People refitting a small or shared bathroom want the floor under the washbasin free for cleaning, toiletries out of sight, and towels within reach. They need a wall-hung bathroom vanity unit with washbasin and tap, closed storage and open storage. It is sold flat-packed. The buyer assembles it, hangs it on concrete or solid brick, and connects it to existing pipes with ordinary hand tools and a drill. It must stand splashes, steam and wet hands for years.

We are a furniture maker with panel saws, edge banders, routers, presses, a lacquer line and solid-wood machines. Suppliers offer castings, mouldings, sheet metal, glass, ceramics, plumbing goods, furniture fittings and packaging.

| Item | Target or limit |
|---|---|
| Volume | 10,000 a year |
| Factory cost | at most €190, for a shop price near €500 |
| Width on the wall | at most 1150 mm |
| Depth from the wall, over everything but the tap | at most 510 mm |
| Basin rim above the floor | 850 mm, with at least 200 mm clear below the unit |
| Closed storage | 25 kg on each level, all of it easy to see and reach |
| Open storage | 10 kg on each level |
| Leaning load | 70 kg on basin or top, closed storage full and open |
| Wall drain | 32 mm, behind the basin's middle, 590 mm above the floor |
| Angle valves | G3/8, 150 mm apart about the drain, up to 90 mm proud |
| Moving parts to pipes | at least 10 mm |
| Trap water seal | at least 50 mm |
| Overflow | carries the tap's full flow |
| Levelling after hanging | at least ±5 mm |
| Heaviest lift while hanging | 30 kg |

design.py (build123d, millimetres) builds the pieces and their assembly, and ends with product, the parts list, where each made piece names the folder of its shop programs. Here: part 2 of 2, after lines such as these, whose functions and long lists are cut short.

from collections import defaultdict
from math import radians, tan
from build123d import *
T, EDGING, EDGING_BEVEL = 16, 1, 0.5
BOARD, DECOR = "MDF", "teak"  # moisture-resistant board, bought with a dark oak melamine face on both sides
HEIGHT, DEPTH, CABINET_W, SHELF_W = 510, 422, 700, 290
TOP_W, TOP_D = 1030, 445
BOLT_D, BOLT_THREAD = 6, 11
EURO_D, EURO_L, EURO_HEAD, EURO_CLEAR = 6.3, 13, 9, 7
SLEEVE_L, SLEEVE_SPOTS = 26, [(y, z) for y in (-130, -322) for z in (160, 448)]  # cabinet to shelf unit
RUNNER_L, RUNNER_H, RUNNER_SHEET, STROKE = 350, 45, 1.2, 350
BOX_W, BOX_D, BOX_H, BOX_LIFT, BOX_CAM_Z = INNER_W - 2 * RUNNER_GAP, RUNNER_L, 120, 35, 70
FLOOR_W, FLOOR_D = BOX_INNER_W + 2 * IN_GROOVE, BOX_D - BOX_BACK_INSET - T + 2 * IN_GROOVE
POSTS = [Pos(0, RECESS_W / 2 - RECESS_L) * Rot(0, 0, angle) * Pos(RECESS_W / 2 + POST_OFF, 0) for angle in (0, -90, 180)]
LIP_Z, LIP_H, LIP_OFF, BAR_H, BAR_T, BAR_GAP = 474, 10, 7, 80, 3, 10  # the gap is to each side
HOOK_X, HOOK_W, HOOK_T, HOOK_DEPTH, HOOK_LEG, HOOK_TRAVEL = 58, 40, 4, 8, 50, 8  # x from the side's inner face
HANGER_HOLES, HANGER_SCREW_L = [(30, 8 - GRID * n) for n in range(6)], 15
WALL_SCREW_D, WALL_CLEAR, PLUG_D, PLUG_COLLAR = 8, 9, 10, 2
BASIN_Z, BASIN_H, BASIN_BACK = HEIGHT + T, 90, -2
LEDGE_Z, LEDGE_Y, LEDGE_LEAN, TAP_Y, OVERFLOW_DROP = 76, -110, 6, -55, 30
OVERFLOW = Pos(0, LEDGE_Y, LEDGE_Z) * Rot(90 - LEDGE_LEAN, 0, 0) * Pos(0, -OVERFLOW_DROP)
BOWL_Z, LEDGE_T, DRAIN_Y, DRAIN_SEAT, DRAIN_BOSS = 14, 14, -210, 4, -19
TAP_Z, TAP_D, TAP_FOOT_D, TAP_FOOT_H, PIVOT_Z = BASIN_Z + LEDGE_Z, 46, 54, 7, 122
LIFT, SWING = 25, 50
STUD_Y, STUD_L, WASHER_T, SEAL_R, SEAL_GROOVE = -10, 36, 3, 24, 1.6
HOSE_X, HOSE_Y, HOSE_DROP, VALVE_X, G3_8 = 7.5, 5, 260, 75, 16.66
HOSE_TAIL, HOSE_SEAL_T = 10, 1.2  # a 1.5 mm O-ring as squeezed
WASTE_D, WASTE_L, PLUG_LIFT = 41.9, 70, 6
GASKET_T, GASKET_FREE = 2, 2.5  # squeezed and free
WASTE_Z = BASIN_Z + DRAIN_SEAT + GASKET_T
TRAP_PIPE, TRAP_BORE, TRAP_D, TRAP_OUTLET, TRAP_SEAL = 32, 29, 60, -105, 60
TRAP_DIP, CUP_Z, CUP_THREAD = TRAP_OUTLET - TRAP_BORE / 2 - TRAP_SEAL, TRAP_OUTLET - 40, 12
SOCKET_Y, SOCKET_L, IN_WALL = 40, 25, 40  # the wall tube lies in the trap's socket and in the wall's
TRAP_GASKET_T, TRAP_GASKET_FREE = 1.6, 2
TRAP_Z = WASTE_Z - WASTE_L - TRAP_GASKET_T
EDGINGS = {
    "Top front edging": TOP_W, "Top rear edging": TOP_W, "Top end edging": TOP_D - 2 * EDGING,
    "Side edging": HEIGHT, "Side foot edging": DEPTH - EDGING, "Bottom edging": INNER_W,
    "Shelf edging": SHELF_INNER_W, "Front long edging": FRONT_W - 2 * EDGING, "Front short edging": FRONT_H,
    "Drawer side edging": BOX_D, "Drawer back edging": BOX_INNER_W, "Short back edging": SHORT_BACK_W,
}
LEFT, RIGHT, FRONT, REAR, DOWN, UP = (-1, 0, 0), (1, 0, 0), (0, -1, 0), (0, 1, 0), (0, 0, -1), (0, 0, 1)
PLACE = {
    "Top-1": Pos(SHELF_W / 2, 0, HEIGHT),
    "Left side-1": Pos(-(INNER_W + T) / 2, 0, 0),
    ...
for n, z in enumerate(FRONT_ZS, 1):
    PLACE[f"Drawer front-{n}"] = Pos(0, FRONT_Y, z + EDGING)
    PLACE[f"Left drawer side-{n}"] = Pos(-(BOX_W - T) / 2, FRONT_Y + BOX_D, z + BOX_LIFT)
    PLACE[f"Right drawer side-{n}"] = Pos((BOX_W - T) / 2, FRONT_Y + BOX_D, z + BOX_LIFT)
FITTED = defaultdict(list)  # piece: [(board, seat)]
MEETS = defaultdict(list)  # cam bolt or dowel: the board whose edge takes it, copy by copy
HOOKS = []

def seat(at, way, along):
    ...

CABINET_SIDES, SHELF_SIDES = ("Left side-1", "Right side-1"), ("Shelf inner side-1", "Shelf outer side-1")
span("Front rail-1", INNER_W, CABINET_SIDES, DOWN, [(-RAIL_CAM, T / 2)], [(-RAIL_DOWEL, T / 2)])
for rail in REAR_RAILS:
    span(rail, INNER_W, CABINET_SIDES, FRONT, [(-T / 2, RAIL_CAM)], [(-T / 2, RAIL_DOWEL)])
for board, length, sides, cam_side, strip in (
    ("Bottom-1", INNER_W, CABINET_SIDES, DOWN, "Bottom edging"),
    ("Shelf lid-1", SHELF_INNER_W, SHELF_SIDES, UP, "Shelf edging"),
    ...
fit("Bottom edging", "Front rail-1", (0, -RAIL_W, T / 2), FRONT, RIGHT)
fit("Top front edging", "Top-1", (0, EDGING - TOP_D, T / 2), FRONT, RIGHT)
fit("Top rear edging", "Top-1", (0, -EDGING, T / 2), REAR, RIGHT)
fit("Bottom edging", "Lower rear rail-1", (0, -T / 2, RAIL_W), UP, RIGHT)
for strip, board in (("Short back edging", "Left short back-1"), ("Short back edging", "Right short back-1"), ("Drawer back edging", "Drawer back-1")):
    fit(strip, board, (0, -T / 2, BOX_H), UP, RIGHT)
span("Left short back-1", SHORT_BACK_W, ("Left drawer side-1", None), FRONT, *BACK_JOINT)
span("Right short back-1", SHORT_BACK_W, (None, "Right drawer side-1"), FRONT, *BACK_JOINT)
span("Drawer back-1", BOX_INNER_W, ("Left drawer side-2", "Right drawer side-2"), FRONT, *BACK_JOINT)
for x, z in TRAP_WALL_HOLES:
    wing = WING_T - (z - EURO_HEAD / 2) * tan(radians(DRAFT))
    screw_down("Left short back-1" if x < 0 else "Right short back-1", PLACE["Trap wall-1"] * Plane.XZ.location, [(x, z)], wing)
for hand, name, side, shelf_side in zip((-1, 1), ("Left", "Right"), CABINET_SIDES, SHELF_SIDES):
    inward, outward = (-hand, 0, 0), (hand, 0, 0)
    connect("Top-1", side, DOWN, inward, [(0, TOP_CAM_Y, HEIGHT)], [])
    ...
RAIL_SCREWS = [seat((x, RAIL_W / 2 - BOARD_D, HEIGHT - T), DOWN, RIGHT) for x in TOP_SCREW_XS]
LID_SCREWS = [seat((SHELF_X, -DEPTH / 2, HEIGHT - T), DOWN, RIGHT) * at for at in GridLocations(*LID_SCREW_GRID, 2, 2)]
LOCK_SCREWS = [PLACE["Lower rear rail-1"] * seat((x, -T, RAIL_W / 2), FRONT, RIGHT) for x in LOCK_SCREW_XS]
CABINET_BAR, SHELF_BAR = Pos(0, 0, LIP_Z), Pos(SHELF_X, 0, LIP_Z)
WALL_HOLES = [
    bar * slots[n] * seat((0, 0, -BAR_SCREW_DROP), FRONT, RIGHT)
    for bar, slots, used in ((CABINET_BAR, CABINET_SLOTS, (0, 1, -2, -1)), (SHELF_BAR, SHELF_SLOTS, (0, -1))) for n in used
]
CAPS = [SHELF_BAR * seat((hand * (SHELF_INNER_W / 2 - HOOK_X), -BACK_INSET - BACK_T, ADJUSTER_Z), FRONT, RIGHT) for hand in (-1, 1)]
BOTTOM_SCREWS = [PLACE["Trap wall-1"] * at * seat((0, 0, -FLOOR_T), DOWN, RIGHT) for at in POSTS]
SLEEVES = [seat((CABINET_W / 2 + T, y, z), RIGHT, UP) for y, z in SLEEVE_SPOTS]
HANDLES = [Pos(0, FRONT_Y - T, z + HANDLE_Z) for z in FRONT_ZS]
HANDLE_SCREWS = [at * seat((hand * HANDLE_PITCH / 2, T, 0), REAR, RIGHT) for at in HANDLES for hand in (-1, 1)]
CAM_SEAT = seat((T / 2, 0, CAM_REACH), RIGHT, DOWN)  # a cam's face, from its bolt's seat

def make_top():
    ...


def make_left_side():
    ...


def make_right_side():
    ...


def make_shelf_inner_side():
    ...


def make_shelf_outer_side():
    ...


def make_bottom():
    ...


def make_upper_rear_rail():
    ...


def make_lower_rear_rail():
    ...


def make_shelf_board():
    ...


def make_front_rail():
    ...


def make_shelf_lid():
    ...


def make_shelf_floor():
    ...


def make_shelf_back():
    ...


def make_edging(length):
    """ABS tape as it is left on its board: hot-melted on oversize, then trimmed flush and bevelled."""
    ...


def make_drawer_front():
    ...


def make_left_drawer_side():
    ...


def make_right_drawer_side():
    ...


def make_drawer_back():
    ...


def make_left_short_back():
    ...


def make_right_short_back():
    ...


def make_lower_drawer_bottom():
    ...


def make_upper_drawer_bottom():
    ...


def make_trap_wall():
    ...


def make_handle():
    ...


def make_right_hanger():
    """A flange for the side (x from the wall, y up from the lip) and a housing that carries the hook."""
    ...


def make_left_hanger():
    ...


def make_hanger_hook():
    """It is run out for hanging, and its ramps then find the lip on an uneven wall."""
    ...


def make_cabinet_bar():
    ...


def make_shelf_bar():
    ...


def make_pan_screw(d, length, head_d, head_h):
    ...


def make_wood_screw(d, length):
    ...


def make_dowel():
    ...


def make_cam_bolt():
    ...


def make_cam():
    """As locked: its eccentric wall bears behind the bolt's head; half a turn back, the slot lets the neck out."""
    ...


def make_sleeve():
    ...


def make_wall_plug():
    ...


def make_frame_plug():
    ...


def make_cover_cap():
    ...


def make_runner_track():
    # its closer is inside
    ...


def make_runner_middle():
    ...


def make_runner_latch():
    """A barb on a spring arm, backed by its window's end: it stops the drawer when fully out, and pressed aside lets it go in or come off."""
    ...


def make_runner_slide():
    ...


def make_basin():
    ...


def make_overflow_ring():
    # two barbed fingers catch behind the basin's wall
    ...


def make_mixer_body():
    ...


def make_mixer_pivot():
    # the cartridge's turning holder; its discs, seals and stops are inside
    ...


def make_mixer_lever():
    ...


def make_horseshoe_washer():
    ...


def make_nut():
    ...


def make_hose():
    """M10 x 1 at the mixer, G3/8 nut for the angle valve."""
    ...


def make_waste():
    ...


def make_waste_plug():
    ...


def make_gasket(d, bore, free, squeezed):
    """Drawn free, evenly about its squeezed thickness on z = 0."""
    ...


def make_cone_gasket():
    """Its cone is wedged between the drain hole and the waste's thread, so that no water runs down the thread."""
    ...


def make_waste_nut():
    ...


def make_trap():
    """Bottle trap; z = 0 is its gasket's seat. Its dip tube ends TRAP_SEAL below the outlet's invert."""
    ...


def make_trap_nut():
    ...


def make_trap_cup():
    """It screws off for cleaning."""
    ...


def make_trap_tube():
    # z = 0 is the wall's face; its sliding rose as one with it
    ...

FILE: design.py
if __name__ == "__main__":

    def fitted(piece, shape):
        return [at * shape for _, at in FITTED[piece]]

    front, handle, hook, cap = make_drawer_front(), make_handle(), make_hanger_hook(), make_cover_cap()
    left_box_side, right_box_side = make_left_drawer_side(), make_right_drawer_side()
    edging = {name: fitted(name, make_edging(length)) for name, length in EDGINGS.items()}
    cam, sleeve, hose = make_cam(), make_sleeve(), make_hose()
    top_screw, handle_screw, sleeve_screw = make_wood_screw(4, 28), make_pan_screw(4, 25, 8, 3.1), make_pan_screw(4, 16, 8, 3.1)
    wall_screw, wall_plug, frame_plug = make_pan_screw(WALL_SCREW_D, 80, 15.2, 6.6), make_wall_plug(), make_frame_plug()
    middle, latch, bottom_screw = make_runner_middle(), make_runner_latch(), make_pan_screw(4, 20, 7.6, 3.3)
    basin, tap, waste = Pos(0, 0, BASIN_Z), Pos(0, TAP_Y, TAP_Z), Pos(0, DRAIN_Y, WASTE_Z)
    boss, trap = Pos(0, DRAIN_Y, BASIN_Z + DRAIN_BOSS - GASKET_T), Pos(0, DRAIN_Y, TRAP_Z)

    assembly = Compound(children=[
        PLACE["Top-1"] * make_top(),  # Top-1
        PLACE["Left side-1"] * make_left_side(),  # Left side-1
        PLACE["Right side-1"] * make_right_side(),  # Right side-1
        PLACE["Bottom-1"] * make_bottom(),  # Bottom-1
        PLACE["Front rail-1"] * make_front_rail(),  # Front rail-1
        PLACE["Upper rear rail-1"] * make_upper_rear_rail(),  # Upper rear rail-1
        PLACE["Lower rear rail-1"] * make_lower_rear_rail(),  # Lower rear rail-1
        PLACE["Shelf inner side-1"] * make_shelf_inner_side(),  # Shelf inner side-1
        PLACE["Shelf outer side-1"] * make_shelf_outer_side(),  # Shelf outer side-1
        PLACE["Shelf lid-1"] * make_shelf_lid(),  # Shelf lid-1
        PLACE["Shelf board-1"] * make_shelf_board(),  # Shelf board-1
        PLACE["Shelf floor-1"] * make_shelf_floor(),  # Shelf floor-1
        PLACE["Shelf back-1"] * make_shelf_back(),  # Shelf back-1
        PLACE["Drawer front-1"] * front,  # Drawer front-1
        PLACE["Drawer front-2"] * front,  # Drawer front-2
        PLACE["Left drawer side-1"] * left_box_side,  # Left drawer side-1
        PLACE["Left drawer side-2"] * left_box_side,  # Left drawer side-2
        PLACE["Right drawer side-1"] * right_box_side,  # Right drawer side-1
        PLACE["Right drawer side-2"] * right_box_side,  # Right drawer side-2
        PLACE["Left short back-1"] * make_left_short_back(),  # Left short back-1
        PLACE["Right short back-1"] * make_right_short_back(),  # Right short back-1
        PLACE["Drawer back-1"] * make_drawer_back(),  # Drawer back-1
        PLACE["Upper drawer bottom-1"] * make_upper_drawer_bottom(),  # Upper drawer bottom-1
        PLACE["Lower drawer bottom-1"] * make_lower_drawer_bottom(),  # Lower drawer bottom-1
        PLACE["Trap wall-1"] * make_trap_wall(),  # Trap wall-1
        *[at * handle for at in HANDLES],  # Handle
        *edging["Top front edging"],  # Top front edging
        *edging["Top end edging"],  # Top end edging
        *edging["Side edging"],  # Side edging
        *edging["Bottom edging"],  # Bottom edging
        *edging["Shelf edging"],  # Shelf edging
        *edging["Front long edging"],  # Front long edging
        *edging["Front short edging"],  # Front short edging
        *edging["Top rear edging"],  # Top rear edging
        *edging["Side foot edging"],  # Side foot edging
        *edging["Drawer side edging"],  # Drawer side edging
        *edging["Drawer back edging"],  # Drawer back edging
        *edging["Short back edging"],  # Short back edging
        *fitted("Left hanger", make_left_hanger()),  # Left hanger
        *fitted("Right hanger", make_right_hanger()),  # Right hanger
        *[at * hook for at in HOOKS],  # Hanger hook
        *[at * cap for at in CAPS],  # Cover cap
        CABINET_BAR * make_cabinet_bar(),  # Cabinet bar-1
        SHELF_BAR * make_shelf_bar(),  # Shelf bar-1
        *[at * Pos(0, 0, BAR_T) * wall_screw for at in WALL_HOLES],  # Wall screw
        *[at * Pos(0, 0, PLUG_COLLAR) * wall_screw for at in LOCK_SCREWS],  # Wall screw
        *[at * wall_plug for at in WALL_HOLES],  # Wall plug
        *[at * frame_plug for at in LOCK_SCREWS],  # Frame plug
        *fitted("Runner track", make_runner_track()),  # Runner track
        *[at * middle for _, at in FITTED["Runner track"]],  # Runner middle
        *[at * latch for _, at in FITTED["Runner track"]],  # Runner latch
        *fitted("Runner slide", make_runner_slide()),  # Runner slide
        *fitted("Euro screw", make_pan_screw(EURO_D, EURO_L, EURO_HEAD, 2.5)),  # Euro screw
        *fitted("Hanger screw", make_pan_screw(EURO_D, HANGER_SCREW_L, EURO_HEAD, 2.5)),  # Hanger screw
        *fitted("Dowel", make_dowel()),  # Dowel
        *fitted("Cam bolt", make_cam_bolt()),  # Cam bolt
        *[at * CAM_SEAT * cam for _, at in FITTED["Cam bolt"]],  # Cam
        *[at * top_screw for at in RAIL_SCREWS + LID_SCREWS],  # Top screw
        *[at * bottom_screw for at in BOTTOM_SCREWS],  # Bottom screw
        *[at * handle_screw for at in HANDLE_SCREWS],  # Handle screw
        *[at * sleeve for at in SLEEVES],  # Sleeve nut
        *[at * Pos(0, 0, -2 * T) * Rot(180, 0, 0) * sleeve_screw for at in SLEEVES],  # Sleeve screw
        basin * make_basin(),  # Basin-1
        basin * OVERFLOW * make_overflow_ring(),  # Overflow ring-1
        tap * Pos(0, 0, SEAL_GROOVE / 2) * Torus(SEAL_R, 1),  # Base seal-1
        tap * make_mixer_body(),  # Mixer body-1
        tap * Pos(0, 0, PIVOT_Z) * make_mixer_pivot(),  # Mixer pivot-1
        tap * Pos(0, 0, PIVOT_Z) * make_mixer_lever(),  # Mixer lever-1
        tap * Pos(0, 0, -LEDGE_T) * make_horseshoe_washer(),  # Horseshoe washer-1
        tap * Pos(0, STUD_Y, -LEDGE_T - WASHER_T) * Rot(180, 0, 0) * make_nut(),  # Mixer nut-1
        *[tap * Pos(x, HOSE_Y, HOSE_TAIL + HOSE_SEAL_T / 2) * Torus(3.75, 0.75) for x in (HOSE_X, -HOSE_X)],  # Hose seal
        tap * Pos(HOSE_X, HOSE_Y) * hose,  # Hose-1

        tap * Pos(-HOSE_X, HOSE_Y) * Rot(0, 0, 180) * hose,  # Hose-2
        waste * make_waste(),  # Waste-1
        waste * make_waste_plug(),  # Waste plug-1
        waste * Pos(0, 0, -GASKET_T) * make_gasket(62, WASTE_D, GASKET_FREE, GASKET_T),  # Gasket-1
        boss * make_cone_gasket(),  # Cone gasket-1
        boss * make_waste_nut(),  # Waste nut-1
        trap * make_gasket(39, 30, TRAP_GASKET_FREE, TRAP_GASKET_T),  # Trap gasket-1
        trap * make_trap(),  # Trap-1
        trap * make_trap_nut(),  # Trap nut-1
        trap * make_trap_cup(),  # Trap cup-1
        seat((0, 0, TRAP_Z + TRAP_OUTLET), REAR, RIGHT) * make_trap_tube(),  # Trap tube-1
    ])

    def numbered(piece, count):
        return [f"{piece}-{n}" for n in range(1, count + 1)]

    def fittings(board):
        return [(f"{piece}-{n}", at) for piece, places in FITTED.items() for n, (host, at) in enumerate(places, 1) if host == board]

    def put(copies, way=None, travel=60):
        step = {"put": [copies] if isinstance(copies, str) else copies}
        return {**step, "from": way, "travel": travel} if way else step

    # what comes as one unit with a fitting
    runners = range(1, len(FITTED["Runner track"]) + 1)
    hangers, hooks = numbered("Left hanger", 2) + numbered("Right hanger", 2), numbered("Hanger hook", len(HOOKS))
    comes_with = {hanger: [hook] for hanger, hook in zip(hangers, hooks)}
    comes_with |= {f"Runner track-{n}": [f"Runner middle-{n}", f"Runner latch-{n}"] for n in runners}

    def fit_out(board):
        """Steps that put on the board's fittings: the edging first, the screws last."""
        places = sorted(fittings(board), key=lambda f: ("edging" not in f[0], "screw" in f[0]))
        return [put([copy, *comes_with.get(copy, [])], Plane(at).z_dir) for copy, at in places]

    def group(name, steps, way, travel=60):
        return [{"group": name, "steps": steps}, put("@" + name, way, travel)]

    def first(board):
        return [put(board), *fit_out(board)]

    def kit(board, way, travel=60):
        """The board is fitted out on the bench and then put in."""
        return group(board, first(board), way, travel) if fittings(board) else [put(board, way, travel)]

    def lock(*faces):
        """Cams drop over the bolts of these boards and take half a turn."""
        cams = [(n, Plane(at * CAM_SEAT)) for n, (host, at) in enumerate(FITTED["Cam bolt"], 1) if host in faces]
        return [{**put(f"Cam-{n}", at.z_dir, 20), "turn": {"at": at.origin, "axis": at.z_dir, "angle": 180}} for n, at in cams]

    def drawer(n, inside):
        sides, face = (f"Left drawer side-{n}", f"Right drawer side-{n}"), f"Drawer front-{n}"
        screws = [f"Handle screw-{2 * n - 1}", f"Handle screw-{2 * n}"]
        return [*first(sides[0]), *inside, *kit(sides[1], RIGHT), *lock(*sides), *kit(face, FRONT), *lock(face), put(f"Handle-{n}", FRONT), put(screws, REAR)]

    def copies_in(steps):
        return [copy for step in steps for copy in (copies_in(step["steps"]) if "group" in step else step["put"]) if copy[0] != "@"]

    left_back, right_back = (fit_out(f"{name} short back-1") for name in ("Left", "Right"))  # edging, then the trap wall's screws
    upper_drawer = drawer(1, [
        *group("left back", [put("Left short back-1"), left_back[0]], RIGHT), put("Upper drawer bottom-1", RIGHT, FLOOR_W),
        *group("right back", [put("Right short back-1"), right_back[0]], REAR),
    ])
    upper_drawer += [put("Trap wall-1", UP, BOX_H), *left_back[1:], *right_back[1:], put(numbered("Bottom screw", len(POSTS)), DOWN)]
    lower_drawer = drawer(2, [*kit("Drawer back-1", RIGHT), put("Lower drawer bottom-1", FRONT, BOX_D)])
    shelf_unit = [
        *first("Shelf inner side-1"), *kit("Shelf floor-1", RIGHT), *kit("Shelf board-1", RIGHT), *kit("Shelf lid-1", RIGHT),
        put("Shelf back-1", RIGHT, SHELF_W), *kit("Shelf outer side-1", RIGHT), *lock(*SHELF_SIDES),
    ]
    carcass = [
        *first("Left side-1"), *kit("Bottom-1", RIGHT), *kit("Front rail-1", RIGHT), put("Upper rear rail-1", RIGHT), *kit("Lower rear rail-1", RIGHT),
        *kit("Right side-1", RIGHT), *lock(*CABINET_SIDES), *group("shelf unit", shelf_unit, RIGHT),
        put(numbered("Sleeve nut", len(SLEEVES)), RIGHT), put(numbered("Sleeve screw", len(SLEEVES)), LEFT),
    ]
    washstand = [
        put("Basin-1"), put("Overflow ring-1", Plane(OVERFLOW).z_dir),
        *group("mixer", [put(["Mixer body-1", "Mixer pivot-1", "Mixer lever-1"]), put(["Base seal-1", "Hose seal-1", "Hose seal-2"], DOWN)], UP),
        put("Horseshoe washer-1", DOWN, BASIN_H), put("Mixer nut-1", DOWN, BASIN_H),
        put("Gasket-1", UP), put(["Waste-1", "Waste plug-1"], UP, 2 * BASIN_H), put("Cone gasket-1", DOWN), put("Waste nut-1", DOWN),
    ]
    bars, wall_screws = ["Cabinet bar-1", "Shelf bar-1"], numbered("Wall screw", len(WALL_HOLES + LOCK_SCREWS))
    frame_plugs, caps = numbered("Frame plug", len(LOCK_SCREWS)), numbered("Cover cap", len(CAPS))
    drawers, half = list(enumerate(("upper drawer", "lower drawer"), 1)), STROKE / 2

    def runs(name, on, n, **more):
        return {"name": name, "type": "slide", "on": on, "moves": name, "at": FITTED["Runner track"][n - 1][1].position, "axis": FRONT, "range": [0, half], **more}

    def pulled(n, name, way):
        return dict.fromkeys((name, f"middle {n}", f"middle {n + 2}"), way)

    def made(material, finish, *names):
        return {name: {"folder": name.lower().replace(" ", "_"), "material": material, "finish": finish} for name in names}

    def bought(name, material, finish, *threads, **more):
        return {"bought": name, "material": material, "finish": finish, "threads": list(threads), **more}

    def thread(male, d, pitch, start, end, x=0, y=0):
        return {"male": male, "d": d, "pitch": pitch, "from": [x, y, start], "to": [x, y, end]}

    runner, connector = "soft-close full-extension ball runner 45 x 350, 45 kg a pair", "cam connector 15 for 16 mm board, with 34 mm bolt"
    mixer, push_waste = "single-lever basin mixer with 35 mm ceramic cartridge, 6 L/min at 3 bar", "push-open basin waste G1 1/4, slotted"
    hanger, bottle_trap = "concealed base-unit hanger, 120 kg, hook set +-8 in height and 12 out by screws", "bottle trap G1 1/4 x 32 with wall tube"
    g_pitch, pivot, outlet = 25.4 / 11, [0, TAP_Y, TAP_Z + PIVOT_Z], [0, -5, TRAP_Z + TRAP_OUTLET]
    hose_ports = [thread(False, 10, 1, 0, HOSE_TAIL + HOSE_SEAL_T, x, HOSE_Y) for x in (-HOSE_X, HOSE_X)]
    hose_nut = thread(False, G3_8, 25.4 / 19, -HOSE_DROP - 14, -HOSE_DROP - 5, VALVE_X - HOSE_X)
    product = {
        "name": "Wall-hung vanity unit",
        "yearly": 10000,
        "pieces": {
            **made(BOARD, DECOR, *dict.fromkeys(copy.rpartition("-")[0] for copy in PLACE if copy != "Trap wall-1")),
            **made("ABS", "#26262b plastic", *EDGINGS),
            **made("ABS", "grey plastic", "Trap wall"),
            **made("zinc", "#26262b paint", "Handle"),
            "Left hanger": bought(hanger, "steel", "zinc steel", grams=320),
            "Right hanger": bought(hanger, "steel", "zinc steel", grams=320),
            "Hanger hook": bought(hanger, "steel", "zinc steel"),
            "Cover cap": bought("snap-in cover cap for a 20 mm hole", "PP", "brown plastic"),
            "Cabinet bar": bought("punched hanging rail 80 x 3, zinc-plated, 648 long", "steel", "zinc steel"),
            "Shelf bar": bought("punched hanging rail 80 x 3, zinc-plated, 238 long", "steel", "zinc steel"),
            "Wall screw": {"bought": "TAPPING 8x80"},
            "Wall plug": bought("wall plug 10 x 60", "PA6", "grey plastic"),
            "Frame plug": bought("frame plug 10 x 70 with flat collar", "PA6", "grey plastic"),
            "Runner track": bought(runner, "steel", "zinc steel", grams=220),
            "Runner middle": bought(runner, "steel", "zinc steel", grams=170),
            "Runner latch": bought(runner, "acetal (POM)", "black plastic", flexible=True),
            "Runner slide": bought(runner, "steel", "zinc steel", grams=110),
            "Euro screw": bought("Euro screw 6.3 x 13, pan head", "steel", "zinc steel", thread(True, EURO_D, -2, 0, -EURO_L)),
            "Hanger screw": bought("Euro screw 6.3 x 15, pan head", "steel", "zinc steel", thread(True, EURO_D, -2, 0, -HANGER_SCREW_L)),
            "Dowel": bought("fluted dowel 8 x 30", "beech", "beech"),
            "Cam bolt": bought(connector, "steel", "zinc steel", thread(True, BOLT_D, -2, 0, -BOLT_THREAD)),
            "Cam": bought(connector, "zinc", "zinc"),
            "Top screw": {"bought": "WOOD 4x28"},
            "Bottom screw": {"bought": "TAPPING 4x20"},
            "Handle screw": {"bought": "ISO7045 M4x25"},
            "Sleeve nut": bought("cabinet connector sleeve M4 x 26", "steel", "zinc steel", thread(False, 4, 0.7, -SLEEVE_L, -8)),
            "Sleeve screw": {"bought": "ISO7045 M4x16"},
            "Basin": bought("glazed ceramic countertop basin 580 x 385 with overflow", "ceramic", "#f4f4f6 paint", grams=11000),
            "Overflow ring": bought("overflow trim ring 33 for a 24 mm hole", "ABS", "chrome"),
            "Mixer body": bought(mixer, "brass", "chrome", thread(True, 6, 1, 0, -STUD_L, y=STUD_Y), *hose_ports, grams=900),
            "Mixer pivot": bought(mixer, "acetal (POM)", "white plastic"),
            "Mixer lever": bought(mixer, "zinc", "chrome", grams=130),
            "Horseshoe washer": bought("tap fixing washer 48 with rubber pad", "stainless steel 304", "stainless steel"),
            "Mixer nut": {"bought": "ISO4032 M6", "material": "stainless steel 304", "finish": "stainless steel"},
            "Base seal": {"bought": "ORING 46x2", "material": "rubber EPDM"},
            "Hose seal": {"bought": "ORING 6x1.5", "material": "rubber EPDM"},
            "Hose": bought("braided tap hose M10 x 1 to G3/8, 300 long", "rubber EPDM", "stainless steel", thread(True, 10, 1, 0, HOSE_TAIL), hose_nut, grams=70),
            "Waste": bought(push_waste, "brass", "chrome", thread(True, WASTE_D, g_pitch, -20, -WASTE_L)),
            "Waste plug": bought(push_waste, "brass", "chrome", grams=60),  # its lip seal, spring and latch are inside
            "Gasket": bought("waste gasket 62 x 42 x 2.5", "rubber EPDM", "black rubber"),
            "Cone gasket": bought("conical waste seal G1 1/4", "rubber EPDM", "black rubber"),
            "Trap gasket": bought("flat trap gasket 39 x 30 x 2", "rubber EPDM", "black rubber"),
            "Waste nut": bought("back nut G1 1/4", "brass", "brass", thread(False, WASTE_D, g_pitch, 0, -10)),
            "Trap": bought(bottle_trap, "PP", "white plastic", thread(True, TRAP_D, 2, CUP_Z + CUP_THREAD, CUP_Z)),
            "Trap nut": bought(bottle_trap, "PP", "white plastic", thread(False, WASTE_D, g_pitch, 0, 12)),
            "Trap cup": bought(bottle_trap, "PP", "white plastic", thread(False, TRAP_D, 2, CUP_Z, CUP_Z + CUP_THREAD)),
            "Trap tube": bought(bottle_trap, "PP", "white plastic"),
        },
        "bodies": {
            "carcass": ["Left side-1"], "upper drawer": copies_in(upper_drawer), "lower drawer": copies_in(lower_drawer),
            **{f"middle {n}": comes_with[f"Runner track-{n}"] for n in runners},
            "pivot": ["Mixer pivot-1"], "lever": ["Mixer lever-1"], "plug": ["Waste plug-1"],
        },
        "joins": [
            *[[f"{piece}-{n}", board, "glue"] for piece in (*EDGINGS, "Dowel") for n, (board, _) in enumerate(FITTED[piece], 1)],
            *[[f"Dowel-{n}", board, "glue"] for n, board in enumerate(MEETS["Dowel"], 1)],
            ["Basin-1", "Top-1", "glue"],  # bedded in sanitary silicone
            ["Overflow ring-1", "Basin-1", "snap"],
            *[[cap, "Shelf back-1", "snap"] for cap in caps],
            *[[f"Runner latch-{n}", f"Runner middle-{n}", "press"] for n in runners],
        ],
        "joints": [
            # a drawer runs half its stroke in the runners' middle members, and these the other half in their tracks
            *[joint for n, name in drawers for joint in (
                runs(f"middle {n}", "carcass", n), runs(name, f"middle {n}", n), runs(f"middle {n + 2}", "carcass", n + 2, after={name: half}),
            )],
            # the cartridge's discs hold the lever by friction, and the waste's latch and spring the plug: inside the units
            {"name": "temperature", "type": "hinge", "on": "carcass", "moves": "pivot", "at": pivot, "axis": UP, "range": [-SWING, SWING], "holds_by": ["Mixer pivot-1", "Mixer body-1"]},
            {"name": "flow", "type": "hinge", "on": "pivot", "moves": "lever", "at": pivot, "axis": LEFT, "range": [0, LIFT], "holds_by": ["Mixer lever-1", "Mixer pivot-1"]},
            {"name": "plug", "type": "slide", "on": "carcass", "moves": "plug", "at": [0, DRAIN_Y, WASTE_Z], "axis": DOWN, "range": [0, PLUG_LIFT], "holds_by": ["Waste plug-1", "Waste-1"]},
        ],
        "stops": [
            *[{"joint": name, "at": at, "between": [f"Runner slide-{n}", f"Runner {piece}-{n}"]} for n, name in drawers for at, piece in ((0, "middle"), (half, "latch"))],
            *[{"joint": f"middle {n}", "at": at, "between": [f"Runner middle-{n}", f"Runner track-{n}"]} for n in runners for at in (0, half)],
        ],
        "order": [
            put(numbered("Wall plug", len(WALL_HOLES))), put(bars, FRONT), put(wall_screws[: len(WALL_HOLES)], FRONT),
            {"group": "carcass", "steps": carcass}, {"put": ["@carcass"], "path": [[0, 0, HOOK_DEPTH + 2], [0, -60, 0]]},
            # the adjusters level the unit and draw it to the wall; then it is drilled through and locked
            put(frame_plugs, FRONT, 80), put(wall_screws[len(WALL_HOLES) :], FRONT), put(caps, FRONT),
            *kit("Top-1", UP), *lock("Top-1"), put(numbered("Top screw", len(RAIL_SCREWS + LID_SCREWS)), DOWN),
            *group("washstand", washstand, UP, BASIN_H),
            {"put": ["Hose-1", "Hose-2"], "in_place": "threaded"},  # they are screwed into the loose mixer, and bend through the holes with it
            put("Trap gasket-1", DOWN, 20), put(["Trap-1", "Trap nut-1", "Trap cup-1"], DOWN, 20),
            put("Trap tube-1", REAR, SOCKET_L + 2),  # it waits pushed back in the wall's drain, and is drawn forward into the trap
            *group("lower box", lower_drawer, FRONT, DEPTH), *group("upper box", upper_drawer, FRONT, DEPTH),
        ],
        "show": [
            {"move": {"plug": PLUG_LIFT, "flow": LIFT}, "seconds": 0.8},
            {"move": {"temperature": -SWING}, "seconds": 0.7},
            {"move": {"plug": 0, "flow": 0, "temperature": 0}, "seconds": 0.7},
            {"move": pulled(*drawers[1], half), "seconds": 1.1},
            {"move": pulled(*drawers[0], half), "seconds": 1.1},
            {"move": pulled(*drawers[0], 0) | pulled(*drawers[1], 0), "seconds": 1.6},
        ],
        "carries": [
            {"on": ["Top-1"], "newtons": 700},
            {"on": ["Upper drawer bottom-1"], "newtons": 250},
            {"on": ["Lower drawer bottom-1"], "newtons": 250},
            {"on": ["Shelf board-1"], "newtons": 100},
        ],
        "spec": {
            "size": [TOP_W, None, None],
            "mates": [["Waste-1", "G1 1/4"]],
            "flows": [
                {"of": "water", "bar": 0, "in": [12, DRAIN_Y, WASTE_Z - 2], "out": outlet, "bore": 8},
                {"of": "water", "bar": 0, "in": (basin * OVERFLOW * Pos(0, 0, -4)).position, "out": outlet, "bore": 17},
            ],
        },
        "stands": False,
        # the carcass hangs by its hooks on the bars, and its lower rear edges lean on the wall
        "mounted": [*bars, *wall_screws],
    }
